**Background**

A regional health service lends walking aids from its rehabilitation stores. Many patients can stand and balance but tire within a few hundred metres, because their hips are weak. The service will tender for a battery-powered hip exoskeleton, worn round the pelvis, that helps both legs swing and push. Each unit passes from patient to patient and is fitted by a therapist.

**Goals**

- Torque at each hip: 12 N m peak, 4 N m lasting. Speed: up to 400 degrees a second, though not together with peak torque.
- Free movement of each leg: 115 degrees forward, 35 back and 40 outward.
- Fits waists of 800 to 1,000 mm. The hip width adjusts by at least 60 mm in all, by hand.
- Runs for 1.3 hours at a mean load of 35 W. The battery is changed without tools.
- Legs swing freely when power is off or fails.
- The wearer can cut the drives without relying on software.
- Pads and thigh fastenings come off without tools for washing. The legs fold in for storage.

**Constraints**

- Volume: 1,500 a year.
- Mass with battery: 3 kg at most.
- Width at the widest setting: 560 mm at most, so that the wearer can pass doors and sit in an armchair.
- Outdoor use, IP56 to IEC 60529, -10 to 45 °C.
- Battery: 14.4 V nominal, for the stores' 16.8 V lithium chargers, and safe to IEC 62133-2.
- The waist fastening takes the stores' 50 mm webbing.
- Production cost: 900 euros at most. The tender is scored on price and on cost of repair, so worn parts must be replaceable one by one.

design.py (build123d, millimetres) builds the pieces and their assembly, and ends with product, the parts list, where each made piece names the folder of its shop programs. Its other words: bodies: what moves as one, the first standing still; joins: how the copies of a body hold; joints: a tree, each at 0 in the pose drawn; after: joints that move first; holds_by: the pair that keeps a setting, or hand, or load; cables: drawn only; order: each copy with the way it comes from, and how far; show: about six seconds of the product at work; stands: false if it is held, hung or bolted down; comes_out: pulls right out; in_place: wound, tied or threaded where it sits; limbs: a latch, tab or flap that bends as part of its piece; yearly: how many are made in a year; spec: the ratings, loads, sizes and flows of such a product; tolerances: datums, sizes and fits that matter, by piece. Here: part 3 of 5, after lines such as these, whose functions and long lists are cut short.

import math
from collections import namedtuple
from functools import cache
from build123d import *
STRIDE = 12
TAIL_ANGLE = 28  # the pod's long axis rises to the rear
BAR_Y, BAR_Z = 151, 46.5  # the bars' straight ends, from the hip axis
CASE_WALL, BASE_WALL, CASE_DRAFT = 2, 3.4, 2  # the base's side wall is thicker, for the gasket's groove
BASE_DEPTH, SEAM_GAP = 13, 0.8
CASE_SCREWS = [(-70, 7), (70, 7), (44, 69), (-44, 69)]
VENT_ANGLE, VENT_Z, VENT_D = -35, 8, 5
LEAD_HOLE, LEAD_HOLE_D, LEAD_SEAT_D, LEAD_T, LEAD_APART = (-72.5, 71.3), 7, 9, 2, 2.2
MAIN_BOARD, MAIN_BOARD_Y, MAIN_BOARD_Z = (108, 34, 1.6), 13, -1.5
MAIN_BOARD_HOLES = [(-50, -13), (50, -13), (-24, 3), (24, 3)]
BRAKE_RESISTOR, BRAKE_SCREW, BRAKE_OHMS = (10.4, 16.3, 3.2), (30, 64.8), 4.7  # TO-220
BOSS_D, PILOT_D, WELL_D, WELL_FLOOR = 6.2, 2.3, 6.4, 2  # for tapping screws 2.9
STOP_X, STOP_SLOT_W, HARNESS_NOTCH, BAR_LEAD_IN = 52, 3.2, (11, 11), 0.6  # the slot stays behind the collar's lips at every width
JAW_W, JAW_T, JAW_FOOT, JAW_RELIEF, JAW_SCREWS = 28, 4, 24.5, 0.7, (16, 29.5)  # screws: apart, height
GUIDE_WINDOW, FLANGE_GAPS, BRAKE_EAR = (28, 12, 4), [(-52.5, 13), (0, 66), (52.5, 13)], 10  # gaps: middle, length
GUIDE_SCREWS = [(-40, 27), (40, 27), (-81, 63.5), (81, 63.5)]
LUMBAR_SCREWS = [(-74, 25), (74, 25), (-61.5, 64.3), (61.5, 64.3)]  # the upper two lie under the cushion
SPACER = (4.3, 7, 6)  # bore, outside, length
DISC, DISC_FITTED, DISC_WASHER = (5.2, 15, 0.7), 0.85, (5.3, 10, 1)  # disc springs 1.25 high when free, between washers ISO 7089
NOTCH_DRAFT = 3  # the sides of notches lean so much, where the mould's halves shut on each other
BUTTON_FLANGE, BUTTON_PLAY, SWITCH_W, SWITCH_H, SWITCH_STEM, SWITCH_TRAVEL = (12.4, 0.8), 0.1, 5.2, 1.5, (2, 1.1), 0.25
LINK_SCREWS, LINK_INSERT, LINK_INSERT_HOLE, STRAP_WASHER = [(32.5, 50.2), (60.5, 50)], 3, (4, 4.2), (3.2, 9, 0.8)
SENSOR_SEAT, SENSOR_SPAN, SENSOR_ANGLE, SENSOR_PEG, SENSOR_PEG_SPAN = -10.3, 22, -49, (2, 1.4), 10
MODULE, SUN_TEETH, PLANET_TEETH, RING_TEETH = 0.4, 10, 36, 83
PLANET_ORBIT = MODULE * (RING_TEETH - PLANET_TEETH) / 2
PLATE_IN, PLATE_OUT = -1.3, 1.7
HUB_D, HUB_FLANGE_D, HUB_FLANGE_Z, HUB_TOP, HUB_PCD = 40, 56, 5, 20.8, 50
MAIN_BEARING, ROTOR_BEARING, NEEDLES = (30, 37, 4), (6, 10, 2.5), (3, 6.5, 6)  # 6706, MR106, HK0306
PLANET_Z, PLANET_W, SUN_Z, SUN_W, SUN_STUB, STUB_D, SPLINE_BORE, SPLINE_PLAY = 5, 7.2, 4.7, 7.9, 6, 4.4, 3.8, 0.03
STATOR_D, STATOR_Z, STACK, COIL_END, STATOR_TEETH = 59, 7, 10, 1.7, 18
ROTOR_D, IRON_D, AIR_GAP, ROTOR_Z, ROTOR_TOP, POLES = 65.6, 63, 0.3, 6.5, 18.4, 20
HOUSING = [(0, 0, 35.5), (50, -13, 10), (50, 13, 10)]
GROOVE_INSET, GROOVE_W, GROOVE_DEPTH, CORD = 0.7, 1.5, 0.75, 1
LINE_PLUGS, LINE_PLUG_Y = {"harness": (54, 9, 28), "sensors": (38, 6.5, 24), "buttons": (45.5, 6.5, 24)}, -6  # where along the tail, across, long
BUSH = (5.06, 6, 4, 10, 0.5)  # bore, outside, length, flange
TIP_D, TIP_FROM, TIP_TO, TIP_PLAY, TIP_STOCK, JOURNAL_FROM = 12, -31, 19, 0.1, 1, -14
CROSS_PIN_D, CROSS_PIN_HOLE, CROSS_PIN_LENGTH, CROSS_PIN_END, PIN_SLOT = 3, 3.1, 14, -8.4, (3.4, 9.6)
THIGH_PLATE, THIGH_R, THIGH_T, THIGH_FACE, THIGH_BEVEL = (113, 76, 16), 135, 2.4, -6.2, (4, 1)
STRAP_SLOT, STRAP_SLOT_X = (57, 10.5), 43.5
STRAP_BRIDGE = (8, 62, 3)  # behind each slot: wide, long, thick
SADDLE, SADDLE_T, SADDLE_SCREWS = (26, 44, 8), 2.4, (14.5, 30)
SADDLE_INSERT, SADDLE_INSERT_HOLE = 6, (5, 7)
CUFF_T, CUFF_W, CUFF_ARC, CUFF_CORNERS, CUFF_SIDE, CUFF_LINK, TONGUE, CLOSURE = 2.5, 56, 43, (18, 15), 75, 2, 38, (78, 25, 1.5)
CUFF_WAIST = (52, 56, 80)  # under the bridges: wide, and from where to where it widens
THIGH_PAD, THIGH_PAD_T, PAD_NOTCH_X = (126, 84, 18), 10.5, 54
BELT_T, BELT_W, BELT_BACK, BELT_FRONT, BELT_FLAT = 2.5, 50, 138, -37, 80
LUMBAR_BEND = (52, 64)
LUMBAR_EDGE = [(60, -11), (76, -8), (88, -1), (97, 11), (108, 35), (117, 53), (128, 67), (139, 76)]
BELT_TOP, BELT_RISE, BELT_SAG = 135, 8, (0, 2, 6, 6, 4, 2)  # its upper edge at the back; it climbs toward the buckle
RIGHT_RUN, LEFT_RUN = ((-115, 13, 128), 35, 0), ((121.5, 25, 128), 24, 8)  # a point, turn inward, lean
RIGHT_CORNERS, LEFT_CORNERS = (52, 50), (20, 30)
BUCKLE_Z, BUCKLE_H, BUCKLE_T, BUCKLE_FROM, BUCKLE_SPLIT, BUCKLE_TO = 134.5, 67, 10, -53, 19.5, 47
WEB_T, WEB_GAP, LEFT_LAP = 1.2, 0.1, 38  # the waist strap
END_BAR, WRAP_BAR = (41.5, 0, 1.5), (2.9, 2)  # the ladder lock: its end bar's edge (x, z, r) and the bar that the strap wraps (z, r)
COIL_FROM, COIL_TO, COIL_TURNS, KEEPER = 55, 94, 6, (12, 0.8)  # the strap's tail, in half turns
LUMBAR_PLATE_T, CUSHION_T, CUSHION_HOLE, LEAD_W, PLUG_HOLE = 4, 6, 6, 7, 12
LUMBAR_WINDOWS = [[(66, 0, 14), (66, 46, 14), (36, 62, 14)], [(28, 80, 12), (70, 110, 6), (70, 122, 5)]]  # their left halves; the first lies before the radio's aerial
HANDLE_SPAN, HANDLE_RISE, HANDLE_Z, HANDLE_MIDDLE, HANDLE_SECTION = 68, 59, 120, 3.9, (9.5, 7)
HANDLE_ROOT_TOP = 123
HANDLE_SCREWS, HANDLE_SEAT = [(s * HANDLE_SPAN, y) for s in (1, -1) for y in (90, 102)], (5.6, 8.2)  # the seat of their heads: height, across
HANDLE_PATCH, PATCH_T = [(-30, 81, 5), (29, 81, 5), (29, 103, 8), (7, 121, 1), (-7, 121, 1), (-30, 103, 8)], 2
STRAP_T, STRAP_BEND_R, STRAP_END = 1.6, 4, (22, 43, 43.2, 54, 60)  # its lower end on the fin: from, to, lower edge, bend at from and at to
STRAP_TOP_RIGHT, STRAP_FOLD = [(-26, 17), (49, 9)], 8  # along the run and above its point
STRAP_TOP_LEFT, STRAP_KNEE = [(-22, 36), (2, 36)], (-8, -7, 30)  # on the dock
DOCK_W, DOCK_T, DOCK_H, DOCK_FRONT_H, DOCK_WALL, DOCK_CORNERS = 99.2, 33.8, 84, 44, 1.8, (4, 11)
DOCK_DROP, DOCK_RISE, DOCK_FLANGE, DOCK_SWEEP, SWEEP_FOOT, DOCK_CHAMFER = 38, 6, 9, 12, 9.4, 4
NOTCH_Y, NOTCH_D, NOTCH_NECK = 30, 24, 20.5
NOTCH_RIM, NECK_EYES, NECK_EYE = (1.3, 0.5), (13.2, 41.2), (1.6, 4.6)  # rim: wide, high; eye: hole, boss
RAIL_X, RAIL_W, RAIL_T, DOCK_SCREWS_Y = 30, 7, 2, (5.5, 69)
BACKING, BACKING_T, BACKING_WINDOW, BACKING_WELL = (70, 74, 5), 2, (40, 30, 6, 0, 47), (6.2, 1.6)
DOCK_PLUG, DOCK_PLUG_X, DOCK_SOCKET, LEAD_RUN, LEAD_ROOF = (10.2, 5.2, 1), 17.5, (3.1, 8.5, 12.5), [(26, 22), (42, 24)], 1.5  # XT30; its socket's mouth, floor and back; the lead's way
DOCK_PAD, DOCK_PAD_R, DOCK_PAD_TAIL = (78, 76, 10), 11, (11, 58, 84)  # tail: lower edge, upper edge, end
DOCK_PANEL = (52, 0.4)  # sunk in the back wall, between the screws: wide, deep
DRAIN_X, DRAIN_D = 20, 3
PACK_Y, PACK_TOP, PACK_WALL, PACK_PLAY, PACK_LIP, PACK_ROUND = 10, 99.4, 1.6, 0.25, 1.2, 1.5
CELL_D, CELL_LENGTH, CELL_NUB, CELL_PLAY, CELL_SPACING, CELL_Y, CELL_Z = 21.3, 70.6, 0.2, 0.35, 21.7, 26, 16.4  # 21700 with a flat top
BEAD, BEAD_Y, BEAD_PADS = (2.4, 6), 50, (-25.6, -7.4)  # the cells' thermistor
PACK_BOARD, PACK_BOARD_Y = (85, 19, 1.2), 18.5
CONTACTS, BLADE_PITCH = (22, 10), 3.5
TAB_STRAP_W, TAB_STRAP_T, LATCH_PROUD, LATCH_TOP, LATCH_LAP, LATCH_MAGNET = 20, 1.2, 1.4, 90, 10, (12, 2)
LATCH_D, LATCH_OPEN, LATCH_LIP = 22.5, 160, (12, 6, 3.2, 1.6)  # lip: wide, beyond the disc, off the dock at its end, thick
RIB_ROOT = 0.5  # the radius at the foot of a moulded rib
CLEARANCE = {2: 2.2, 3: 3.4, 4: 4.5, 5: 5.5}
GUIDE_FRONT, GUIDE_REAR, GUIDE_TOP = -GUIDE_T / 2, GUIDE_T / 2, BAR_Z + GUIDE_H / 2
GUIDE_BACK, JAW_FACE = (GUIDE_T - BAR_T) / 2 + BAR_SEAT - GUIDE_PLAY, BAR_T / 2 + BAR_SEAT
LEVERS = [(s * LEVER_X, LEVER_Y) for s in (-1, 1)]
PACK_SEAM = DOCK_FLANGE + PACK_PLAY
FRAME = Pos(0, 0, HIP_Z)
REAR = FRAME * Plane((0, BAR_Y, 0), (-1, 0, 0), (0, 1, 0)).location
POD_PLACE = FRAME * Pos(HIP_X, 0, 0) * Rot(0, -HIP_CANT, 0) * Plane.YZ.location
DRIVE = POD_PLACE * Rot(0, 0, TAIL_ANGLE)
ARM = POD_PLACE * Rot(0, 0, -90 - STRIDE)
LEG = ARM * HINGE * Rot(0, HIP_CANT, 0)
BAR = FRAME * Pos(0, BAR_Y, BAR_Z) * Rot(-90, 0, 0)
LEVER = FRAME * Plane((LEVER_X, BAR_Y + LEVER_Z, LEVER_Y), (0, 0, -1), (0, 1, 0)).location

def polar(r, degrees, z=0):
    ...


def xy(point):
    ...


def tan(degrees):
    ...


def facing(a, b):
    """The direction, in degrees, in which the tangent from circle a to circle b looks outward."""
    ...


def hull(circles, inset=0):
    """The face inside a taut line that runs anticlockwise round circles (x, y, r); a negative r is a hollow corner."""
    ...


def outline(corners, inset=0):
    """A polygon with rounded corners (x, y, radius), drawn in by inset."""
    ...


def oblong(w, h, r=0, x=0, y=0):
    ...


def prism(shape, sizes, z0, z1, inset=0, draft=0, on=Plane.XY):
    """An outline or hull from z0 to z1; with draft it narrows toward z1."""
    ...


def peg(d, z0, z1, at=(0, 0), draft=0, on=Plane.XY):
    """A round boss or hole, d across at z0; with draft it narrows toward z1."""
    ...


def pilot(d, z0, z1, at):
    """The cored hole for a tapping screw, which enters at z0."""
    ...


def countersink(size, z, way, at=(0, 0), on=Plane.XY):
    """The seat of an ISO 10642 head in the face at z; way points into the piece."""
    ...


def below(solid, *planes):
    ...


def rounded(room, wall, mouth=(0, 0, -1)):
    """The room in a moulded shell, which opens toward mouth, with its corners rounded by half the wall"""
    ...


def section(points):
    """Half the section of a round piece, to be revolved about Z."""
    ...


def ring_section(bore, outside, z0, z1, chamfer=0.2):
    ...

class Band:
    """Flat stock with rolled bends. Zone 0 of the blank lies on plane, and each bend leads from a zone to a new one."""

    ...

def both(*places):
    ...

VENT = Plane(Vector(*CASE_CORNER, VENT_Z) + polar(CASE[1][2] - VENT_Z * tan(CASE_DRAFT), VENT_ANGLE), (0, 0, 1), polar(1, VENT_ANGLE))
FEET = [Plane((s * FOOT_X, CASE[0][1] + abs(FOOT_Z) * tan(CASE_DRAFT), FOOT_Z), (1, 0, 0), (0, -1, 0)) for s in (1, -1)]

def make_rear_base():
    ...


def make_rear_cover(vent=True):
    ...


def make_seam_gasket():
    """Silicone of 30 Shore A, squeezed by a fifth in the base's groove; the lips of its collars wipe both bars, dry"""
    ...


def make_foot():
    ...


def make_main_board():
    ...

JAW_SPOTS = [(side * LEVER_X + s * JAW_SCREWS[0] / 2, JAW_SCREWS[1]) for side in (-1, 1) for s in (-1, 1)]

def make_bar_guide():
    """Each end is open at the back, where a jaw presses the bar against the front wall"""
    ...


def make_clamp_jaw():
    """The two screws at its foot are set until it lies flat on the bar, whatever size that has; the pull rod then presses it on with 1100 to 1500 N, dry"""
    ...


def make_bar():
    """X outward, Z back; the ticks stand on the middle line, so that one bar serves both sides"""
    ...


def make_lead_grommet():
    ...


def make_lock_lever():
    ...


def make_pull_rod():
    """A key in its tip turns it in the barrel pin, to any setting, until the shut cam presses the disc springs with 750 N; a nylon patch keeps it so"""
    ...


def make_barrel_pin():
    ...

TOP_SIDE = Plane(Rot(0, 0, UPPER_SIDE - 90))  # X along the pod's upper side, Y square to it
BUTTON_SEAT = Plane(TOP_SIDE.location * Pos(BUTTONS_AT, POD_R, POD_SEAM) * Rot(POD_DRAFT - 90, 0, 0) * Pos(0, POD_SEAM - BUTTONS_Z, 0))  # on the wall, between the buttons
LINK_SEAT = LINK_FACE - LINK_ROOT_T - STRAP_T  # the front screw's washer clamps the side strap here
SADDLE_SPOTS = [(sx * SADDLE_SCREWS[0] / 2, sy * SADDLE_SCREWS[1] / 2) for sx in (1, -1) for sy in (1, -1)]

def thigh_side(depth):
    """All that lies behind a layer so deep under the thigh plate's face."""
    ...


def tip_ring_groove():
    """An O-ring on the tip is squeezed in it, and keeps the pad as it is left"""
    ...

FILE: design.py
def strap_slots():
    """Their cores reach on to the faces of the bridges."""
    length, width = STRAP_SLOT
    return [prism(hull, [(x, s * (length - width) / 2, width / 2) for s in (1, -1)], THIGH_FACE, -30, -0.4, 3) - thigh_side(THIGH_T + CUFF_T) for x in (STRAP_SLOT_X, -STRAP_SLOT_X)]


def strap_bridges(grow=0, draft=1):
    """The cuff runs between them and the plate's back, and is drawn out sideways to be washed"""
    wide, long, thick = STRAP_BRIDGE
    return [prism(outline, oblong(wide, long, 1.5, x), THIGH_FACE, -30, -0.2 - grow, draft) - thigh_side(THIGH_T + CUFF_T + thick) for x in (STRAP_SLOT_X, -STRAP_SLOT_X)]


@cache
def make_thigh_plate():
    length, height, _ = THIGH_PLATE
    keystone = [(-6, 25, 0.5), (6, 25, 0.5), (11, height / 2 - 2, 0.5), (-11, height / 2 - 2, 0.5)]
    arrow = [(25, 0, 3), (STRAP_SLOT_X - 3, -26, 0.5), (STRAP_SLOT_X - 3, 26, 0.5)]
    with BuildPart() as plate:
        add(prism(outline, oblong(*THIGH_PLATE), -22, 0, -0.2, 1.5) & thigh_side(0))
        front = plate.faces().filter_by(GeomType.CYLINDER).sort_by(SortBy.AREA)[-1]
        chamfer(front.edges(), *THIGH_BEVEL, reference=front)
        for s in (1, -1):
            add([prism(outline, [(s * x, s * y, r) for x, y, r in shape], -20, 0) - thigh_side(0.8) for shape in (keystone, arrow)], mode=Mode.SUBTRACT)
            add(prism(hull, [(x, s * SADDLE_SCREWS[1] / 2, 4.6) for x in (-SADDLE_SCREWS[0] / 2, SADDLE_SCREWS[0] / 2)], 0, -12, 0, -1))  # posts and cradle under the saddle
            for x in (3, SADDLE[0] / 2 - 3):
                add(prism(outline, oblong(1.8, SADDLE_SCREWS[1] - 5, 0, s * x), 0, -12, 0, -0.7))
        add([thigh_side(THIGH_T), peg(TIP_D + 2 * TIP_PLAY, -SADDLE[0], SADDLE[0], on=Plane.YZ), tip_ring_groove()], mode=Mode.SUBTRACT)
        add([bridge & thigh_side(THIGH_T - 0.2) for bridge in strap_bridges()])
        add([*strap_slots(), prism(outline, oblong(*PIN_SLOT, 0.5), 0, -30)], mode=Mode.SUBTRACT)
        add([pilot(SADDLE_INSERT_HOLE[0] - 0.1, 0, -SADDLE_INSERT_HOLE[1], at) for at in SADDLE_SPOTS], mode=Mode.SUBTRACT)
        add([peg(4.6, 0, THIGH_FACE - 0.3, (0, s * SADDLE_SCREWS[1] / 2), 1) for s in (1, -1)], mode=Mode.SUBTRACT)
    return plate.part


def cuff_way():
    """The room that the thigh pad leaves for the cuff and its bridges."""
    return (prism(outline, oblong(2 * THIGH_PAD[0], CUFF_WAIST[0]), 0, -60, -2.4, NOTCH_DRAFT) - thigh_side(THIGH_T + CUFF_T)).fuse(*strap_bridges(0.8, 2))


@cache
def make_thigh_pad():
    """Pressed foam with a cloth face. It hooks to the plate's back and to the cuff, and covers the bridges."""
    with BuildPart() as pad:
        add(prism(outline, oblong(*THIGH_PAD), THIGH_FACE, -45, -0.5, 2) & thigh_side(THIGH_T))
        add([thigh_side(THIGH_T + THIGH_PAD_T), cuff_way()], mode=Mode.SUBTRACT)
        add([prism(outline, oblong(20, CUFF_W, 3, s * (PAD_NOTCH_X + 10)), THIGH_FACE, -45, 0, -2) for s in (1, -1)], mode=Mode.SUBTRACT)  # the cuff turns back here
    return pad.part


def saddle_ends():
    return prism(outline, oblong(SADDLE[0], 2 * SADDLE[1]), 0, 12, 0, 3)


@cache
def make_saddle():
    bore = TIP_D + 2 * TIP_PLAY
    with BuildPart() as saddle:
        add(prism(outline, oblong(*SADDLE), 0, SADDLE_T, 0, 3))
        add(peg(bore + 2 * SADDLE_T, -SADDLE[0], SADDLE[0], on=Plane.YZ) & saddle_ends())
        add([peg(bore, -SADDLE[0], SADDLE[0], on=Plane.YZ), tip_ring_groove()], mode=Mode.SUBTRACT)
        with Locations(*SADDLE_SPOTS):
            Hole(CLEARANCE[4] / 2, 10)
    return saddle.part


@cache
def cuff_band():
    """A padded strap under the plate's two bridges. Its outer end is a tongue, and hooks anywhere on the inner one, for thighs of 400 to 540 round."""
    (front, rear), r, a = CUFF_CORNERS, THIGH_R - THIGH_T, math.radians(CUFF_ARC / 2)
    half = r * math.sin(a) + CUFF_LINK * math.cos(a) + (front + CUFF_T) * (1 - math.sin(a))
    depth = r * (1 - math.cos(a)) + CUFF_LINK * math.sin(a) + (front + CUFF_T) * math.cos(a) + CUFF_SIDE + rear + CUFF_T
    band, zone, back, lap = Band(Plane.XY.offset(THIGH_FACE - THIGH_T - depth), CUFF_T), 0, half - rear - CUFF_T, CUFF_T + CLOSURE[2]
    for step in [(back, 90, rear), (CUFF_SIDE, 90 - CUFF_ARC / 2, front), (CUFF_LINK, CUFF_ARC, r - CUFF_T), (CUFF_LINK, 90 - CUFF_ARC / 2, front), (CUFF_SIDE - lap, 90, rear), (2 * back, 90, rear - lap)]:
        zone = band.turn(zone, *step)
    middle, end, h = band.bends[2].start.X + band.bends[2].length / 2, band.bends[-1].start.X + band.bends[-1].length + CUFF_SIDE, CUFF_W / 2
    waist, near, far = CUFF_WAIST
    edge = [(middle - far, h, 100), (middle - near, waist / 2, 100), (middle + near, waist / 2, 100), (middle + far, h, 100), (end, h, 8)]
    return band, outline([(TONGUE, h, 3), (TONGUE, 0, 3), (-TONGUE, 0, 3), (-TONGUE, -h, 3), *((x, -y, r) for x, y, r in edge), *edge[::-1]])


@cache
def make_thigh_cuff():
    band, blank = cuff_band()
    with BuildPart() as cuff:
        add(band.formed(blank))
    return cuff.part


def closure_blank():
    return outline(oblong(*CLOSURE[:2], 3))


@cache
def make_cuff_closure():
    """Hook tape, sewn inside the cuff's tongue; it closes on the pile of the inner wing"""
    with BuildPart() as closure:
        extrude(closure_blank(), CLOSURE[2], dir=(0, 0, 1))
    return closure.part


# ================================================================ belt
def run_plane(run):
    """The outer face of a straight run of the belt, with Z toward the wearer."""
    point, turn, lean = run
    side, level = math.copysign(1, point[0]), math.cos(math.radians(lean))
    inward = polar(level, 90 + side * (90 - turn), -math.sin(math.radians(lean)))
    return Plane(point, Vector(0, 0, 1).cross(inward), inward)


DOCK = FRAME * run_plane(LEFT_RUN).location * Rot(0, 180, -DOCK_RISE) * Pos(0, -DOCK_DROP, RAIL_T)


def beside_dock(x, y, z=-RAIL_T):
    """A point in the dock's axes, from the hip axis."""
    return (FRAME.inverse() * DOCK * Pos(x, y, z)).position


def belt_edge(band, place, spot, along, drop):
    """The point of a line across the blank at which the belt's edge lies, so far under its upper edge."""
    a, b = ((place * Pos(spot + along * n)).position for n in (0, 1))
    above = lambda p: p.Z - (BELT_TOP - drop + (BELT_BACK - p.Y) * tan(BELT_RISE))
    return spot + along * (above(a) / (above(a) - above(b)))


@cache
def belt_band():
    """Its right end is sewn to the buckle; its left end is sewn to the waist strap, behind the dock."""
    band, halves = Band(Plane((0, BELT_BACK, 0), (1, 0, 0), (0, -1, 0)), BELT_T), []
    for side, run, radii in ((1, LEFT_RUN, LEFT_CORNERS), (-1, RIGHT_RUN, RIGHT_CORNERS)):
        first = band.turn(0, BELT_FLAT, *LUMBAR_BEND, side)
        last = band.onto(first, run_plane(run), radii[0], (side, 0))
        if side < 0:
            last = band.onto(last, Plane((0, BELT_FRONT, 0), z_dir=(0, 1, 0)), radii[1], (side, 0))
        edges = []
        for drop, spots in ((0, [(0, 0), (0, 1), (1, 0.5), (1, 1), (2, 0), (2, 0.5)]), (BELT_W, [(1, 0.5), (1, 1), (2, 0), (2, 0.5)])):
            bends = [(band.bends[first - 1 + n], part) for n, part in spots if first + n <= last]
            points = [belt_edge(band, band.carried(b, part), b.start + b.way * b.length * part, b.way.cross(Vector(0, 0, 1)), drop or sag * (side < 0)) for (b, part), sag in zip(bends, BELT_SAG)]
            if side < 0:
                ends = [Vector(band.flat(last, (BUCKLE_FROM + 7.5, BELT_FRONT, BUCKLE_Z + BELT_W / 2 - drop)))]
            else:
                feet = [[Vector(band.flat(last, beside_dock(x, y))) for y in (0, 1)] for x in (0, -LEFT_LAP)]
                ends = [belt_edge(band, band.places[last], a, b - a, drop) for a, b in feet]
            edges.append(points + ends)
        halves.append((edges[0], [Vector(side * s, z) for s, z in LUMBAR_EDGE] + edges[1], side))
    with BuildSketch() as blank:
        with BuildLine():
            for top, low, side in halves:
                Spline(*top)
                Spline(*low)
                Polyline((0, top[0].Y), top[0])
                Polyline((0, low[0].Y), low[0])
                Line(top[-1], low[-1])
        make_face()
        with Locations(*LUMBAR_SCREWS):
            Circle(SPACER[1] / 2 + 0.1, mode=Mode.SUBTRACT)
        with Locations((-LEAD_HOLE[0], LEAD_HOLE[1])):  # the dock lead's plug passes here
            Circle(PLUG_HOLE / 2, mode=Mode.SUBTRACT)
        with Locations(*HANDLE_SCREWS):
            Circle(CLEARANCE[4] / 2, mode=Mode.SUBTRACT)
    return band, blank.face()


@cache
def make_belt():
    band, blank = belt_band()
    with BuildPart() as belt:
        add(band.formed(blank))
    return belt.part


WRAP_X = END_BAR[0] - END_BAR[2] - WEB_T - WRAP_BAR[1]
PINCH_R = END_BAR[2] + WEB_T + WEB_GAP  # the loaded run bends so round the end bar's edge, with the tail between them
COIL_RADII = [WEB_T + k * (WEB_T + WEB_GAP) / 2 for k in reversed(range(COIL_TURNS))]


@cache
def waist_strap_band():
    """From behind the dock, under the ladder lock's end bar and up round its wrap bar. The tail comes back between the loaded run and the end bar, so that the pull pinches it there.
    It lies outside, where a hand draws it tight, and what waists of 700 to 1100 leave over is wound flat"""
    (edge_x, edge_z, edge_r), (wrap_z, wrap_r) = END_BAR, WRAP_BAR
    band = Band(Plane((BUCKLE_TO, BELT_FRONT - edge_z + PINCH_R, BUCKLE_Z), (1, 0, 0), (0, 1, 0)), WEB_T)
    run = band.onto(0, run_plane(LEFT_RUN).offset(BELT_T), LEFT_CORNERS[1], (1, 0))
    climb = -90 - facing((WRAP_X, wrap_z, wrap_r), (edge_x, edge_z, PINCH_R))
    ramp = math.sqrt((edge_x - WRAP_X) ** 2 + (wrap_z - edge_z) ** 2 - (PINCH_R - wrap_r) ** 2)
    steps = [(BUCKLE_TO - edge_x, -climb, PINCH_R), (ramp, climb - 270, wrap_r), (wrap_z - edge_z, 90, edge_r)]
    steps += [(COIL_TO - (COIL_FROM if k else edge_x), 180, radius) for k, radius in enumerate(COIL_RADII)]
    zone = 0
    for step in steps:
        zone = band.turn(zone, *step, -1)
    start, end = band.bends[-1].start.X - band.bends[-1].length - COIL_TO + COIL_FROM, band.flat(run, beside_dock(LEFT_LAP, DOCK_DROP))[0]
    return band, outline(oblong(end - start, BELT_W, 3, (start + end) / 2))


@cache
def make_waist_strap():
    band, blank = waist_strap_band()
    with BuildPart() as strap:
        add(band.formed(blank))
    return strap.part


def lumbar_plate_blank():
    """It takes the hips' torque from four screws into the back. The dock lead lies in its slot, between belt and cushion"""
    low, hole = LUMBAR_EDGE[0][1] + 4, Vector(-LEAD_HOLE[0], LEAD_HOLE[1])
    with BuildSketch() as blank:
        add(outline([(-BELT_FLAT, low, 16), (BELT_FLAT, low, 16), (BELT_FLAT, BELT_TOP - 6, 8), (-BELT_FLAT, BELT_TOP - 6, 8)]))
        with Locations(*LUMBAR_SCREWS):
            Circle(CLEARANCE[4] / 2, mode=Mode.SUBTRACT)
        add([outline(half + [(-x, y, r) for x, y, r in half[::-1]]) for half in LUMBAR_WINDOWS], mode=Mode.SUBTRACT)
        SlotCenterPoint(hole + polar(25, 40), hole, LEAD_W, mode=Mode.SUBTRACT)
        with Locations(*HANDLE_SCREWS):  # tapped
            Circle(2, mode=Mode.SUBTRACT)
    return blank.face()


@cache
def make_lumbar_plate():
    with BuildPart() as plate:
        extrude(lumbar_plate_blank(), LUMBAR_PLATE_T, dir=(0, 0, 1))
    return plate.part


@cache
def cushion_band():
    angle, radius = LUMBAR_BEND[0], LUMBAR_BEND[1] - LUMBAR_PLATE_T - CUSHION_T
    band = Band(Plane((0, BELT_BACK - BELT_T - LUMBAR_PLATE_T, 0), (1, 0, 0), (0, -1, 0)), CUSHION_T)
    for side in (1, -1):
        band.turn(0, BELT_FLAT, angle, radius, side)
    shorter, top = (radius + CUSHION_T / 2) / (LUMBAR_BEND[1] + BELT_T / 2), BELT_TOP - 3
    low = [(min(s, BELT_FLAT + (s - BELT_FLAT) * shorter), z + 2) for s, z in LUMBAR_EDGE[:-1]] + [(BELT_FLAT + band.bends[0].length + 3, LUMBAR_EDGE[-1][1] + 4)]
    with BuildSketch() as blank:
        with BuildLine():
            Line((0, low[0][1]), low[0])
            Spline(*low)
            Polyline(low[-1], (low[-1][0], top), (0, top))
            mirror(about=Plane.YZ)
        make_face()
        with Locations(*LUMBAR_SCREWS[:2]):
            Circle(CUSHION_HOLE / 2, mode=Mode.SUBTRACT)
    return band, blank.face()


@cache
def make_lumbar_cushion():
    band, blank = cushion_band()
    with BuildPart() as cushion:
        add(band.formed(blank))
    return cushion.part


@cache
def make_handle():
    """X across, Y up, Z back from the belt."""
    width, thick = HANDLE_SECTION
    arch = Edge.make_ellipse(HANDLE_SPAN, HANDLE_RISE, Plane((0, HANDLE_Z, HANDLE_MIDDLE)), 0, 180)
    with BuildPart() as handle:
        with BuildSketch(Plane((HANDLE_SPAN, HANDLE_Z, HANDLE_MIDDLE), (1, 0, 0), (0, 1, 0))):
            SlotOverall(width, thick)
        sweep(path=arch)
        for s in (1, -1):
            add(prism(outline, [(s * (HANDLE_SPAN + x), y, r) for x, y, r in HANDLE_PATCH], 0, PATCH_T, 0, 10))
            add(prism(outline, oblong(width + 5.5, HANDLE_ROOT_TOP - HANDLE_PATCH[0][1] - 1, 2, s * HANDLE_SPAN, (HANDLE_ROOT_TOP + HANDLE_PATCH[0][1] + 1) / 2), 0, 2 * HANDLE_MIDDLE, 0, 10))
        for at in HANDLE_SCREWS:
            add([peg(CLEARANCE[4], -1, 2 * HANDLE_MIDDLE, at), peg(HANDLE_SEAT[1], HANDLE_SEAT[0], 2 * HANDLE_MIDDLE + 1, at)], mode=Mode.SUBTRACT)
    return handle.part


# ================================================================ dock and battery (X along the belt, Y up, Z out)
UPRIGHT = Plane((0, 0, 0), (-1, 0, 0), (0, 1, 0))
DOCK_DRAFT = 0.5
DOCK_SECTION = [(-DOCK_W / 2, 0, DOCK_CORNERS[0]), (DOCK_W / 2, 0, DOCK_CORNERS[0]), (DOCK_W / 2, DOCK_T, DOCK_CORNERS[1]), (-DOCK_W / 2, DOCK_T, DOCK_CORNERS[1])]
DOCK_SCREWS = [[(s * RAIL_X, y) for s in (1, -1)] for y in DOCK_SCREWS_Y]
PACK_INSET = DOCK_WALL + (DOCK_FRONT_H - PACK_Y) * tan(DOCK_DRAFT) + PACK_PLAY
CELLS_X, CELL_TOP = [(k - 1.5) * CELL_SPACING for k in range(4)], CELL_Y + CELL_LENGTH
BEAD_Z = CELL_Z - math.sqrt((CELL_D + BEAD[0]) ** 2 - CELL_SPACING**2) / 2
LEAD_SLOT = (DOCK_PLUG_X, DOCK_WALL + 4)
BACKING_Z = 0.3 - RAIL_T - BELT_T - WEB_T  # it squeezes belt and waist strap against the dock's rails
LEAD_Z = -RAIL_T - BELT_T - WEB_T - LEAD_T / 2 + 0.1


def dock_skin(inset=0):
    grown = lambda y: inset + (DOCK_FRONT_H - y) * tan(DOCK_DRAFT)
    body = prism(outline, DOCK_SECTION, DOCK_H + inset, inset, grown(DOCK_H + inset), DOCK_DRAFT, UPRIGHT)
    sides = [(x, z or -DOCK_T, r) for x, z, r in DOCK_SECTION]
    return body & prism(outline, sides, 2 * DOCK_H, -1, grown(DOCK_CHAMFER) + DOCK_CHAMFER - 2 * DOCK_H + inset * tan(22.5), 45, UPRIGHT)


def dock_opening(grow=0):
    """What is cut away in front of the dock's back wall and above its front wall. The flanges' edges lean, since the mould's halves shut on each other beside them"""
    side = [(DOCK_FRONT_H, DOCK_T + 30), (DOCK_FRONT_H, SWEEP_FOOT, DOCK_SWEEP), (DOCK_FRONT_H + DOCK_H, SWEEP_FOOT - DOCK_H * tan(NOTCH_DRAFT)), (DOCK_FRONT_H + DOCK_H, DOCK_T + 30)]
    return prism(outline, side, -DOCK_W, DOCK_W, -grow, on=Plane.YZ)


def dock_notch(z1=DOCK_T + 1):
    return prism(outline, oblong(NOTCH_NECK, 20, 0, 0, NOTCH_Y + 10), DOCK_T - 3, z1) + peg(NOTCH_D, DOCK_T - 3, z1, (0, NOTCH_Y))


def neck_eyes(d, z0, z1):
    return [peg(d, z0, z1, (s * NECK_EYES[0], NECK_EYES[1])) for s in (1, -1)]


def strap_notch():
    return prism(outline, [(-12, DOCK_H + 3), (-7, DOCK_H - 4, 2), (7, DOCK_H - 4, 2), (12, DOCK_H + 3)], -1, 4)


def dock_pilots():
    return [peg(PILOT_D, -RAIL_T, 7.5, at) for at in DOCK_SCREWS[0]]


def dock_lead_slot():
    return prism(outline, oblong(*DOCK_PLUG, *LEAD_SLOT), -1, 3, -0.3)


def dock_moulding():
    with BuildPart() as dock:
        add(dock_skin())
        add([prism(outline, oblong(RAIL_W, DOCK_SCREWS_Y[1] + 3, 2, s * RAIL_X, DOCK_SCREWS_Y[1] / 2 + 3), 1, -RAIL_T, -0.8, 5) for s in (1, -1)])
        (rim, high), neck = NOTCH_RIM, DOCK_FRONT_H - NOTCH_Y - 0.3
        span = DOCK_T - 1, DOCK_T + high
        add([peg(NOTCH_D + 2 * rim, *span, (0, NOTCH_Y)), prism(outline, oblong(NOTCH_NECK + 2 * rim, neck, 0, 0, NOTCH_Y + neck / 2), *span), *neck_eyes(NECK_EYE[1], *span)])
        add([rounded(dock_skin(DOCK_WALL), DOCK_WALL, (0, 1, 0)), dock_opening(), dock_notch(), strap_notch(), *neck_eyes(NECK_EYE[0], DOCK_T - 3, DOCK_T + 1)], mode=Mode.SUBTRACT)
        add(dock_skin(DOCK_WALL - DOCK_PANEL[1]) & prism(outline, oblong(DOCK_PANEL[0], 2 * DOCK_FLANGE), DOCK_H + 1, PACK_Y, 0, 0.5, UPRIGHT), mode=Mode.SUBTRACT)
        for x, y in DOCK_SCREWS[0]:  # the battery stands on these posts and ribs
            add(prism(outline, oblong(1.4, DOCK_T - 8, 0, x, DOCK_T / 2 + 2.8), PACK_Y, 1, 0, -0.5, UPRIGHT) & dock_skin(DOCK_WALL / 2))
            fillet(dock.edges(Select.NEW).filter_by(lambda edge: abs(edge.center().X - x) > 0.5), RIB_ROOT)
            add(prism(outline, oblong(BOSS_D, 8, 1, x, 5), PACK_Y, 1, 0, -0.5, UPRIGHT))
        add([*dock_pilots(), dock_lead_slot()], mode=Mode.SUBTRACT)
        add([peg(DRAIN_D, -1, DOCK_WALL + 1, (s * DRAIN_X, CELL_Z), on=UPRIGHT) for s in (1, -1)], mode=Mode.SUBTRACT)
    return dock.part


@cache
def make_dock():
    with BuildPart() as dock:
        add(dock_moulding())
        for at in DOCK_SCREWS[1]:
            add([peg(CLEARANCE[3], -RAIL_T, 3, at), countersink(3, DOCK_WALL, -1, at)], mode=Mode.SUBTRACT)
    return dock.part


def lead_channel(grow=0):
    """The dock plug and its lead lie in it, pressed against the webbing"""
    way, r = [LEAD_SLOT, (DOCK_PLUG_X, 2 * LEAD_SLOT[1]), *LEAD_RUN], (LEAD_APART + LEAD_T) / 2 + 0.3
    with BuildSketch() as channel:
        add([hull([(*a, r), (*b, r)], -grow) for a, b in zip(way, way[1:])] + [outline(oblong(*DOCK_PLUG, *LEAD_SLOT), -0.3 - grow)])
        add(outline(oblong(*BACKING, 0, BACKING[1] / 2)), mode=Mode.INTERSECT)
    return channel.face()


def backing_wells():
    return [peg(BACKING_WELL[0], -RAIL_T - BACKING_WELL[1], BACKING_Z - BACKING_T, at, -1) for at in DOCK_SCREWS[0]]


@cache
def make_dock_backing():
    floor = LEAD_Z - LEAD_T / 2
    with BuildPart() as backing:
        add(prism(outline, oblong(*BACKING, 0, BACKING[1] / 2), BACKING_Z, BACKING_Z - BACKING_T))
        extrude(Pos(0, 0, BACKING_Z) * lead_channel(LEAD_ROOF), BACKING_Z - floor + LEAD_ROOF, dir=(0, 0, -1))
        extrude(Pos(0, 0, BACKING_Z) * lead_channel(), BACKING_Z - floor, dir=(0, 0, -1), mode=Mode.SUBTRACT)
        add([peg(d, BACKING_Z, -RAIL_T, at, 2) for row, d in zip(DOCK_SCREWS, (BACKING_WELL[0] + 2.6, 7.6)) for at in row])
        add([peg(3.2, -10, 0, at) for at in DOCK_SCREWS[0]] + [peg(4, -10, 0, at) for at in DOCK_SCREWS[1]], mode=Mode.SUBTRACT)
        add([*backing_wells(), prism(outline, oblong(*BACKING_WINDOW), -10, 0)], mode=Mode.SUBTRACT)
    return backing.part


@cache
def dock_pad_band():
    """It covers the backing and, with its tail, the dock lead as far as the lumbar cushion."""
    (length, height, r), (low, high, end), middle = DOCK_PAD, DOCK_PAD_TAIL, BACKING[1] / 2
    band = Band(Plane((0, 0, BACKING_Z - BACKING_T), (-1, 0, 0), (0, 0, -1)), CUSHION_T)
    band.onto(0, Plane(DOCK.inverse() * FRAME * belt_band()[0].places[1]).offset(BELT_T + LEAD_T + 0.3), DOCK_PAD_R, (-1, 0))
    rim = [(length / 2, middle - height / 2, r), (length / 2, middle + height / 2, r), (-length / 2, middle + height / 2, r), (-length / 2 - 8, high, r), (-end, high, 3), (-end, low, 3),
           (-length / 2 - 8, low, r), (-length / 2, middle - height / 2, r)]
    return band, outline(rim)


@cache
def make_dock_pad():
    band, blank = dock_pad_band()
    with BuildPart() as pad:
        add(band.formed(blank))
    return pad.part


def pack_half(face, half, radius, y0, y1, inset=0):
    """A half of the battery from its seam to the face at that Z, with a degree of draft."""
    way = math.copysign(1, face - PACK_SEAM)
    start = PACK_SEAM - way * 2 * inset
    wide, narrow = (half - way * (z - PACK_SEAM) * tan(1) for z in (start, face))
    body = prism(outline, [(-wide, start), (wide, start), (narrow, face, radius), (-narrow, face, radius)], y0 - 1, y1 + 1, inset, on=UPRIGHT)
    return below(body, *(Plane((0, y, PACK_SEAM), z_dir=(0, s, way * tan(1))).offset(-inset) for y, s in ((y0, -1), (y1, 1))))


def round_top(half):
    return half.fillet(PACK_ROUND, half.faces().sort_by(Axis.Y)[-1].edges().filter_by(lambda edge: abs(edge.center().Z - PACK_SEAM) > 0.5))


def pack_front_skin(inset=0):
    return pack_half(DOCK_T - PACK_INSET, DOCK_W / 2 - PACK_INSET, DOCK_CORNERS[1] - PACK_INSET, PACK_Y, PACK_TOP, inset)


def pack_back_skin(inset=0):
    return pack_half(PACK_INSET, DOCK_W / 2 - PACK_INSET, 2.5, PACK_Y, PACK_TOP, inset)


def cell_cradles(z0, z1, skin):
    """Two ribs across the shell, hollowed for the cells"""
    cells = [peg(CELL_D + 0.2, CELL_Y - 1, PACK_TOP, (x, CELL_Z), on=UPRIGHT) for x in CELLS_X]
    return [(prism(outline, oblong(DOCK_W, 1.3, 0, 0, y), z0, z1, 0, -0.6) & skin).cut(*cells) for y in (CELL_Y + 13, CELL_Y + CELL_LENGTH - 10)]


def board_grooves(z0, z1, skin):
    """They hold the protection board by its edge"""
    seat = CELL_Z + math.copysign(PACK_BOARD[1] / 2 - 1.5, z1 - z0)
    board = prism(outline, oblong(DOCK_W, PACK_BOARD[2] + 0.1, 0, 0, PACK_BOARD_Y - PACK_BOARD[2] / 2), CELL_Z - PACK_BOARD[1] / 2 - 0.05, CELL_Z + PACK_BOARD[1] / 2 + 0.05)
    return [(prism(outline, oblong(1.3, 6, 0, x, PACK_BOARD_Y - PACK_BOARD[2] / 2), seat, z1, 0, -0.6) & skin) - board for x in (-PACK_BOARD[0] / 2 + 4, PACK_BOARD[0] / 2 - 4)]


def cell_stops():
    """Ribs under and over each cell's rim"""
    spans = [(x, a, b) for x in CELLS_X for a, b in ((CELL_Y - 4, CELL_Y - CELL_PLAY), (CELL_TOP + CELL_PLAY, PACK_TOP))]
    return [prism(outline, oblong(1.3, b - a, 0, x, (a + b) / 2), CELL_Z + 5, DOCK_T, 0, -0.6) for x, a, b in spans]


LATCH_SEAT = DOCK_T - PACK_INSET


def latch_channel(wall=0, deeper=0):
    """The latch tab lies flush in it."""
    return prism(outline, oblong(NOTCH_NECK, 2 * PACK_TOP, 0, 0, PACK_TOP), LATCH_SEAT - wall - deeper, DOCK_T + 1, -wall, -2)


def pack_upper_room(wall):
    return pack_half(DOCK_T, DOCK_W / 2 - PACK_INSET - 0.3, DOCK_CORNERS[1] - 2, DOCK_FRONT_H + 0.5, PACK_TOP - 0.3, wall) - latch_channel(wall, 0.5)


def socket_window():
    """Its sides lean, for the mould; the socket is potted in it"""
    return prism(outline, oblong(CONTACTS[0] + 0.2, 6, 0, 0, PACK_Y), CELL_Z + CONTACTS[1] / 2 + 0.2, PACK_SEAM - 1, 0, -NOTCH_DRAFT)


def pack_lip(play=0):
    """The back's lip stands in a step of the front, where the two are welded"""
    return below(pack_front_skin(PACK_WALL / 2 - play), Plane.XY.offset(PACK_SEAM + PACK_LIP + play))


@cache
def make_battery_front():
    with BuildPart() as shell:
        add(pack_front_skin())
        add(round_top(pack_half(DOCK_T, DOCK_W / 2, DOCK_CORNERS[1], DOCK_FRONT_H, PACK_TOP)) & dock_opening(-PACK_PLAY))  # above the dock's wall it stands flush
        add([rounded(pack_front_skin(PACK_WALL), PACK_WALL), rounded(pack_upper_room(PACK_WALL), PACK_WALL), pack_lip(0.05)], mode=Mode.SUBTRACT)
        room = pack_front_skin(PACK_WALL / 2) + pack_upper_room(PACK_WALL / 2)
        add(cell_cradles(CELL_Z + 5, DOCK_T, room))
        fillet(shell.edges(Select.NEW), RIB_ROOT)
        add(board_grooves(CELL_Z + 5, DOCK_T, room) + [stop & room for stop in cell_stops()])
        add([socket_window(), latch_channel()], mode=Mode.SUBTRACT)
    return shell.part


@cache
def make_battery_back():
    with BuildPart() as shell:
        add([round_top(pack_back_skin()), pack_lip() - socket_window()])
        add(rounded(pack_back_skin(PACK_WALL), PACK_WALL, (0, 0, 1)), mode=Mode.SUBTRACT)
        add(prism(outline, oblong(CONTACTS[0] + 1.1, PACK_WALL, 0, 0, PACK_Y + PACK_WALL / 2), PACK_SEAM - 0.1, CELL_Z - CONTACTS[1] / 2 - 0.1))  # it closes the window up to the socket
        ribs = PACK_SEAM - 0.3, PACK_INSET + 0.3, pack_back_skin(PACK_WALL / 2)
        add(cell_cradles(*ribs))
        fillet(shell.edges(Select.NEW), RIB_ROOT)
        add(board_grooves(*ribs))
    return shell.part


@cache
def make_protection_board():
    with BuildPart() as board:
        with BuildSketch():
            RectangleRounded(*PACK_BOARD[:2], 4)
        extrude(amount=PACK_BOARD[2])
    return board.part


def latch_lip(under=0):
    """It stands off the dock, so that a gloved finger gets under it. Its rim leans, and so does the steel under it."""
    (wide, beyond, off, thick), rim, root = LATCH_LIP, NOTCH_Y - LATCH_D / 2, DOCK_T + NOTCH_RIM[1] + 0.2
    side = [(rim + 3, root - under), (rim, root - under), (rim - beyond, DOCK_T + off - under), (rim - beyond, DOCK_T + off + thick), (rim + 3, DOCK_T + LATCH_PROUD - 0.1)]
    return prism(outline, side, -wide, wide, on=Plane.YZ) & prism(outline, oblong(wide, 2 * beyond, 3, 0, rim + 0.3), LATCH_SEAT - 1, DOCK_T + off + thick + 1, -0.3, NOTCH_DRAFT)


@cache
def make_latch_tab():
    with BuildPart() as tab:
        add(prism(outline, oblong(TAB_STRAP_W - 0.4, LATCH_TOP - NOTCH_Y, 2, 0, (LATCH_TOP + NOTCH_Y) / 2), LATCH_SEAT, DOCK_T, 0, 3))
        add([peg(LATCH_D, LATCH_SEAT, DOCK_T + LATCH_PROUD, (0, NOTCH_Y), 3), latch_lip()])
        add(peg(NOTCH_D - 8, DOCK_T + LATCH_PROUD, DOCK_T + 0.6, (0, NOTCH_Y), 45), mode=Mode.SUBTRACT)
        add(prism(outline, oblong(2 * TAB_STRAP_W, 2 * LATCH_LAP, 0, 0, LATCH_TOP), DOCK_T - TAB_STRAP_T, DOCK_T + 1), mode=Mode.SUBTRACT)  # the strap is sewn on here
        add(peg(LATCH_MAGNET[0] + 0.1, LATCH_SEAT, LATCH_SEAT + LATCH_MAGNET[1], (0, NOTCH_Y)), mode=Mode.SUBTRACT)
    return tab.part


@cache
def battery_strap_band():
    """From the belt up behind the dock, over the battery and down to the latch tab."""
    start, r = 52, 2
    band = Band(Plane((0, start, -RAIL_T), (0, 1, 0), (0, 0, 1)), TAB_STRAP_T)
    band.turn(band.turn(0, PACK_TOP - start - r, 90, r), DOCK_T + RAIL_T - 2 * (TAB_STRAP_T + r), 90, r)
    length = band.bends[1].start.X + band.bends[1].length + PACK_TOP - r - LATCH_TOP + LATCH_LAP - 0.5
    return band, outline(oblong(length, TAB_STRAP_W, 0, length / 2))


@cache
def make_battery_strap():
    band, blank = battery_strap_band()
    with BuildPart() as strap:
        add(band.formed(blank))
    return strap.part


def through(a, b, c, outward):
    normal = (Vector(b) - Vector(a)).cross(Vector(c) - Vector(a))
    return Plane(a, z_dir=normal if normal.dot(Vector(outward)) > 0 else -normal)


@cache
def side_strap_band(side):
    """From the belt down to the fin of the pod on that side; on the left it passes under the dock."""
    fin, (start, end, low, front, rear) = FRAME.inverse() * POD_PLACE * TOP_SIDE.location * Pos(0, 0, LINK_SEAT), STRAP_END
    on_fin = lambda t, n: Vector(side * (p := (fin * Pos(t, n)).position).X, p.Y, p.Z)
    run, out = run_plane(LEFT_RUN if side > 0 else RIGHT_RUN), (side, 0, 1)
    run = Plane(run.origin, -run.x_dir * side, -run.z_dir)
    on_run = lambda along, z: run.origin + run.x_dir * along + Vector(0, 0, z)
    if side > 0:
        knee, top = beside_dock(*STRAP_KNEE), [beside_dock(*p) for p in STRAP_TOP_LEFT]
        planes = [through(beside_dock(0, -2.5), beside_dock(20, -2.5), knee, out)]
    else:
        knee, top, planes = on_run(STRAP_TOP_RIGHT[0][0], STRAP_FOLD), [on_run(*p) for p in STRAP_TOP_RIGHT], []
    band, zone = Band(run, STRAP_T), 0
    for plane in planes + [through(on_fin(start, front), on_fin(end, rear), knee, out), through(on_fin(0, 0), on_fin(1, 0), on_fin(0, 1), (side, 0, 0))]:
        zone = band.onto(zone, plane, STRAP_BEND_R, (0, -math.copysign(1, run.y_dir.Z)))
    foot = [band.flat(zone, on_fin(*p)) for p in ((end, rear), (end, low), (start, low), (start, front))]
    waist = [(*xy(Vector(foot[-1]) * 0.6 + Vector(band.flat(0, top[0])) * 0.2 + Vector(band.flat(0, top[1])) * 0.2), 90)] * (side < 0)
    with BuildSketch() as blank:
        add(outline([band.flat(0, p) for p in top] + foot + waist))
        with Locations(band.flat(zone, on_fin(*LINK_SCREWS[0]))):
            Circle(CLEARANCE[3] / 2, mode=Mode.SUBTRACT)
    return band, blank.face()


@cache
def make_side_strap_left():
    band, blank = side_strap_band(1)
    with BuildPart() as strap:
        add(band.formed(blank))
    return strap.part


@cache
def make_side_strap_right():
    band, blank = side_strap_band(-1)
    with BuildPart() as strap:
        add(band.formed(blank))
    return strap.part


# ================================================================ bought parts
HEADS = {"ISO4762": {2: (3.8, 2), 3: (5.5, 3)}, "ISO7380": {3: (5.7, 1.65), 4: (7.6, 2.2)}, "ISO7045": {2: (4, 1.6)}, "TAPPING": {2.2: (4.2, 1.83), 2.9: (5.5, 2.41)}, "wafer": {4: (9.5, 1.5)}}

@cache
def screw(kind, d, length):
    """The head bears on z = 0, and the shank points down."""
    tip = [(0, -length), (0.1 * d, -length), (d / 2, 0.8 * d - length)] if kind == "TAPPING" else [(0, -length), (d / 2, -length, 0.12 * d)]
    if kind == "ISO10642":
        top, head = 0, [(d / 2, -0.62 * d), (1.12 * d, 0)]
    else:
        across, top = HEADS[kind][d]
        crown = {"ISO4762": [(0.5, 0.9), (0.45, 1)], "ISO7380": [(0.5, 0.15), (0.45, 0.42), (0.33, 0.8), (0.21, 1)]}.get(kind, [(0.5, 0.5), (0.42, 0.82), (0.31, 1)])
        head = [(d / 2, 0), (across / 2, 0), *((across * r, top * z) for r, z in crown)]
    with BuildPart() as part:
        revolve(section(tip + head + [(0, top)]), Axis.Z)
        with BuildSketch(Plane.XY.offset(top)):
            if kind in ("TAPPING", "ISO7045"):
                Rectangle(0.9 * d, 0.22 * d)
                Rectangle(0.22 * d, 0.9 * d)
            else:
                RegularPolygon(0.36 * d, 6)
        extrude(amount=-0.3 * d, mode=Mode.SUBTRACT)
    return part.part


@cache
def round_part(*points):
    with BuildPart() as part:
        revolve(section(points), Axis.Z)
    return part.part


def ring(bore, outside, length, chamfer=0.1):
    return round_part(*ring_section(bore, outside, 0, length, chamfer))


def rod(d, length, chamfer=0.2):
    return round_part((0, 0), (d / 2, 0, chamfer), (d / 2, length, chamfer), (0, length))


def insert(size, length):
    return round_part((size / 2, -length), (size / 2 + 0.5, -length), (size / 2 + 0.5, 0), (size / 2, 0))


def bearing_inner(bore, outside, width):
    return ring(bore, bore + (outside - bore) / 3, width, 0.15)


def bearing_outer(bore, outside, width):
    """With its balls and seals."""
    inner, land = bore / 2 + (outside - bore) / 6 + 0.03, outside / 2 - (outside - bore) / 6
    return round_part((inner, 0.35), (land, 0.35), (land, 0), (outside / 2, 0, 0.15), (outside / 2, width, 0.15), (land, width), (land, width - 0.35), (inner, width - 0.35))


@cache
def make_stator():
    bore, tip = HUB_D / 2, STATOR_D / 2
    with BuildPart() as stator:
        with BuildSketch(Plane.XY.offset(STATOR_Z)):
            Circle(tip)
            Circle(tip - 1, mode=Mode.SUBTRACT)
            with PolarLocations(tip, STATOR_TEETH, 180 / STATOR_TEETH):
                Rectangle(4, 1.8, mode=Mode.SUBTRACT)
            with PolarLocations((bore + tip) / 2, STATOR_TEETH):
                Rectangle(tip - bore - 1.2, 3)
            Circle(bore + 2.2)
            Circle(bore, mode=Mode.SUBTRACT)
        extrude(amount=STACK)
        coil = prism(outline, oblong(6.6, STACK + 2 * COIL_END, 2.6, 0, STATOR_Z + STACK / 2), bore + 2.6, tip - 1.5, on=Plane.YZ)
        with PolarLocations(0, STATOR_TEETH):
            add(coil)
    return stator.part


@cache
def make_rotor():
    with BuildPart() as rotor:
        with BuildSketch(Plane.XY.offset(STATOR_Z)):
            Circle(IRON_D / 2 + 0.1)
            Circle(STATOR_D / 2 + AIR_GAP, mode=Mode.SUBTRACT)
            with PolarLocations(IRON_D / 2, POLES):
                Rectangle(6, 1.5, mode=Mode.SUBTRACT)
        extrude(amount=STACK)
        revolve(section(ring_section(IRON_D, ROTOR_D, ROTOR_Z, ROTOR_TOP)), Axis.Z)
    return rotor.part


@cache
def make_housing_seal():
    path = Pos(0, 0, PLATE_OUT - GROOVE_DEPTH + CORD / 2) * hull(HOUSING, GROOVE_INSET).outer_wire()
    with BuildPart() as seal:
        with BuildSketch(Plane(path @ 0, z_dir=path % 0)):
            Circle(CORD / 2)
        sweep(path=path)
    return seal.part


@cache
def o_ring(bore, cord=CORD):
    with BuildPart() as seal:
        Torus((bore + cord) / 2, cord / 2)
    return seal.part


@cache
def block(length, width, height, r=0.5, holes=()):
    with BuildPart() as part:
        add(prism(outline, oblong(length, width, r), 0, height))
        for x, y, d in holes:
            add(peg(d, 0, height, (x, y)), mode=Mode.SUBTRACT)
    return part.part


def make_disc_spring():
    """As it is pressed by the shut lever."""
    bore, outside, thick = DISC
    return round_part((bore / 2, DISC_FITTED - thick), (outside / 2, 0), (outside / 2, thick), (bore / 2, DISC_FITTED))


def make_needle_bearing():
    """Its drawn cup is the needles' raceway, and is oversize until it is pressed in."""
    bore, outside, width = NEEDLES
    return ring(bore + 0.02, outside + 0.02, width, 0.2)


def make_hinge_bush():
    """It is oversize until it is pressed in."""
    bore, outside, length, flange, thick = BUSH
    return round_part((bore / 2, 0), (flange / 2, 0), (flange / 2, thick), (outside / 2 + 0.02, thick), (outside / 2 + 0.02, length, 0.2), (bore / 2, length))


def make_vent_plug():
    r, barb = VENT_D / 2, -CASE_WALL - 0.3
    return round_part((0, barb - 1.5), (r - 0.3, barb - 1.5), (r + 0.4, barb), (r + 0.04, barb), (r + 0.04, 0), (r + 2, 0), (r + 2, 1.6, 0.6), (0, 1.6))


@cache
def make_tact_switch():
    with BuildPart() as switch:
        add(prism(outline, oblong(SWITCH_W, SWITCH_W, 0.8), 0, SWITCH_H - 0.7))
        add(peg(SWITCH_STEM[0] + 0.06, SWITCH_H - SWITCH_STEM[1] - SWITCH_TRAVEL, SWITCH_H), mode=Mode.SUBTRACT)
    return switch.part


@cache
def make_angle_sensor():
    with BuildPart() as sensor:
        with BuildSketch():
            SlotCenterToCenter(SENSOR_SPAN, 6)
            with Locations((SENSOR_SPAN / 2, 0), (-SENSOR_SPAN / 2, 0)):
                Circle(1.2, mode=Mode.SUBTRACT)
        extrude(amount=1.6)
        with BuildSketch():
            RectangleRounded(14, 14, 2)
        extrude(amount=3)
        add([peg(SENSOR_PEG[0], 0, SENSOR_PEG[1] + 0.3, (0, s * SENSOR_PEG_SPAN / 2)) for s in (1, -1)], mode=Mode.SUBTRACT)
    return sensor.part


@cache
def make_buckle_socket():
    """X across, Y up, Z forward from the belt."""
    with BuildPart() as socket:
        add(prism(outline, oblong(BUCKLE_SPLIT - BUCKLE_FROM, BUCKLE_H, 1.5, (BUCKLE_SPLIT + BUCKLE_FROM) / 2), -3, BUCKLE_T - 3))
        chamfer(socket.edges().group_by(Axis.Z)[-1], 0.8)
        add(prism(outline, oblong(60, BUCKLE_H - 5, 0, BUCKLE_SPLIT - 24), -1.2, BUCKLE_T - 4.8), mode=Mode.SUBTRACT)
        add([prism(outline, oblong(6, BELT_W + 2, 1, BUCKLE_FROM + 11), -4, 10), prism(outline, oblong(20, BELT_W + 2, 0, BUCKLE_FROM), -4, 0)], mode=Mode.SUBTRACT)
        for s in (1, -1):
            add(prism(outline, [(-36, s * 36), (-25, s * 22, 14), (-7, s * 16.5, 9), (0, s * 36)], -4, 10), mode=Mode.SUBTRACT)
    return socket.part


@cache
def make_buckle_tongue():
    h, (x, z, r), roof = BUCKLE_H / 2, END_BAR, BUCKLE_T - 5
    hollow = [(BUCKLE_SPLIT + 1.5, -4), (BUCKLE_TO + 10, -4), (BUCKLE_TO + 10, z - r), (x - r, z - r, r), (x - r, roof), (BUCKLE_SPLIT + 1.5, roof)]
    with BuildPart() as tongue:
        add(prism(outline, [(BUCKLE_SPLIT, -h), (BUCKLE_TO - 2.5, -h, 2), (BUCKLE_TO + 0.5, 0, 150), (BUCKLE_TO - 2.5, h, 2), (BUCKLE_SPLIT, h)], -3, BUCKLE_T - 3))
        add([prism(outline, oblong(6, BELT_W + 4, 0.5, x), -4, 10) for x in (BUCKLE_SPLIT + 4.5, BUCKLE_SPLIT + 17.5)], mode=Mode.SUBTRACT)
        add([prism(outline, oblong(8, 0.6, 0, BUCKLE_SPLIT + 11, 9 * k - 22.5), BUCKLE_T - 3.5, 10) for k in range(6)], mode=Mode.SUBTRACT)
        add(prism(outline, hollow, -BELT_W / 2 - 2, BELT_W / 2 + 2, on=Plane.XZ), mode=Mode.SUBTRACT)  # the ladder lock
        add(peg(2 * WRAP_BAR[1] - 0.1, -h + 1, h - 1, (WRAP_X, WRAP_BAR[0]), on=Plane.XZ))
        add(prism(outline, oblong(40, 9, 2, BUCKLE_SPLIT - 19), -1, BUCKLE_T - 5))
        for s in (1, -1):  # the prongs spring out into the socket's windows
            add(prism(outline, [(BUCKLE_SPLIT + 1, s * 24), (BUCKLE_SPLIT + 1, s * 28), (-2.2, s * 27), (-2.2, s * 32), (-16, s * 32, 8), (-25, s * 26, 2), (-20, s * 20, 2), (-6, s * 22)], -1, BUCKLE_T - 5))
    return tongue.part


def make_tail_keeper():
    """It goes round the waist strap and its wound tail; in the buckle's axes."""
    (wide, thick), back, front = KEEPER, END_BAR[1] - PINCH_R - WEB_T, END_BAR[1] - END_BAR[2] + 2 * COIL_RADII[0] + WEB_T
    bore = oblong(BELT_W, front - back, 0.3, 0, (front + back) / 2)
    with BuildPart() as keeper:
        add(prism(outline, bore, COIL_FROM, COIL_FROM + wide, -thick, on=Plane.YZ))
        add(prism(outline, bore, COIL_FROM, COIL_FROM + wide, 0.1, on=Plane.YZ), mode=Mode.SUBTRACT)
    return keeper.part


def dock_plug(grow=0):
    return prism(outline, oblong(*DOCK_PLUG, *LEAD_SLOT), LEAD_Z - LEAD_T / 2, DOCK_SOCKET[1], -grow)


def blades(grow=0):
    return [prism(outline, oblong(0.6 + grow, 6 + grow, 0, (k - 2) * BLADE_PITCH, CELL_Z), PACK_Y - 1, PACK_Y + 5 + grow, on=UPRIGHT) for k in range(5)]


@cache
def make_dock_contacts():
    with BuildPart() as contacts:
        add(prism(outline, oblong(*CONTACTS, 1, 0, CELL_Z), DOCK_WALL, PACK_Y - 0.3, on=UPRIGHT))
        mouth, _, back = DOCK_SOCKET
        add(prism(outline, oblong(DOCK_PLUG[0] + 5, back - mouth, 1, 1.5 - DOCK_PLUG_X, (mouth + back) / 2), DOCK_WALL, PACK_Y - 0.3, on=UPRIGHT))
        add(blades())
        add(dock_plug(0.02), mode=Mode.SUBTRACT)
    return contacts.part


@cache
def make_battery_socket():
    with BuildPart() as socket:
        add(prism(outline, oblong(*CONTACTS, 0, 0, CELL_Z), PACK_Y + 0.2, PACK_BOARD_Y - PACK_BOARD[2], on=UPRIGHT))
        add(blades(0.04), mode=Mode.SUBTRACT)
    return socket.part


def strip(length):
    """Nickel strip, 8 x 0.2, on z = 0."""
    return prism(outline, oblong(length, 8, 1), 0, 0.2)


def make_cell():
    r = CELL_D / 2
    return round_part((0, 0), (r, 0, 0.4), (r, CELL_LENGTH - CELL_NUB, 0.4), (3.3, CELL_LENGTH - CELL_NUB), (3.3, CELL_LENGTH), (0, CELL_LENGTH))


# ================================================================ assembly
def at(frame, point, z, down=False):
    """A place in a frame; down turns a screw or ring over."""
    return frame * Pos(*tuple(point)[:2], z) * Rot(180 * down, 0, 0)


MESH = [(TAIL_ANGLE + 90 + STRIDE - 120 * k) % (360 / RING_TEETH) for k in range(3)]  # how far the ring's teeth stand round from each planet
ROTOR = ARM * Rot(0, 0, -MESH[0] * RING_TEETH / SUN_TEETH)
PLANET_PLACES = [ARM * Rot(0, 0, 120 * k) * Pos(PLANET_ORBIT, 0, PLANET_Z) * Rot(0, 0, 180 / PLANET_TEETH + MESH[k] * RING_TEETH / PLANET_TEETH) for k in range(3)]
HINGE_PIN_PLACE = LEG * Rot(90, 0, 0)
MAIN = at(REAR, (0, MAIN_BOARD_Y), MAIN_BOARD_Z)
BUTTONS = POD_PLACE * BUTTON_SEAT.location
ON_FIN = POD_PLACE * TOP_SIDE.location
BUCKLE = FRAME * Plane((0, BELT_FRONT, BUCKLE_Z), (1, 0, 0), (0, -1, 0)).location
ON_BELT = FRAME * Plane((0, BELT_BACK - BELT_T, 0), (1, 0, 0), (0, -1, 0)).location
PACK_UP = DOCK * UPRIGHT.location
CELL_PLACES = [at(PACK_UP, (x, CELL_Z), CELL_TOP if k % 2 else CELL_Y, k % 2) for k, x in enumerate(CELLS_X)]  # every second one stands on its head


def line_plug(name):
    """A mated pair, along Z."""
    return rod(*LINE_PLUGS[name][1:], 1)


def line_plug_place(name):
    along, across, _ = LINE_PLUGS[name]
    return DRIVE * Plane((along, LINE_PLUG_Y, PLATE_IN - across / 2), (1, 0, 0), (0, 1, 0)).location


if __name__ == "__main__":
    assembly = Compound(children=[
        REAR * make_rear_base(),  # Rear base-1
        REAR * make_rear_cover(),  # Rear cover-1
        REAR * make_seam_gasket(),  # Seam gasket-1
        *[REAR * foot.location * make_foot() for foot in FEET],  # Foot
        REAR * VENT.location * make_vent_plug(),  # Vent plug-1
        at(REAR, LEAD_HOLE, -BASE_DEPTH) * make_lead_grommet(),  # Lead grommet-1
        *[at(REAR, p, -SEAM_GAP / 2 - WELL_FLOOR, True) * screw("TAPPING", 2.9, 13) for p in CASE_SCREWS],  # Case screw
        REAR * make_bar_guide(),  # Bar guide-1
        at(REAR, BRAKE_SCREW, GUIDE_REAR) * Pos(0, -BRAKE_EAR / 2) * block(*BRAKE_RESISTOR, holes=((0, BRAKE_EAR / 2, 3.2),)),  # Brake resistor-1
        at(REAR, BRAKE_SCREW, GUIDE_REAR + BRAKE_RESISTOR[2]) * screw("ISO7380", 3, 8),  # Brake screw, thread lock-1
        *[at(REAR, p, -BASE_DEPTH, True) * screw("ISO10642", 3, 10) for p in GUIDE_SCREWS],  # Guide screw, nylon patch
        MAIN * make_main_board(),  # Main board-1
        *[at(REAR, (x, y + MAIN_BOARD_Y), MAIN_BOARD_Z + MAIN_BOARD[2]) * screw("TAPPING", 2.2, 6.5) for x, y in MAIN_BOARD_HOLES],  # Main board screw
        *[p * make_bar() for p in both(BAR)],  # Bar
        *[at(REAR, (s * STOP_X, BAR_Z), GUIDE_REAR) * screw("ISO4762", 3, 5) for s in (-1, 1)],  # Stop screw, thread lock
        *[at(REAR, (x, 0), JAW_FACE) * make_clamp_jaw() for x, _ in LEVERS],  # Clamp jaw
        *[at(REAR, p, JAW_FACE + JAW_T) * screw("ISO4762", 3, 20) for p in JAW_SPOTS],  # Jaw screw, nylon patch
        *[p * make_lock_lever() for p in both(LEVER)],  # Lock lever
        *[p * make_barrel_pin() for p in both(LEVER * Rot(90, 0, 0))],  # Barrel pin
        *[at(REAR, p, 0) * make_pull_rod() for p in LEVERS],  # Pull rod
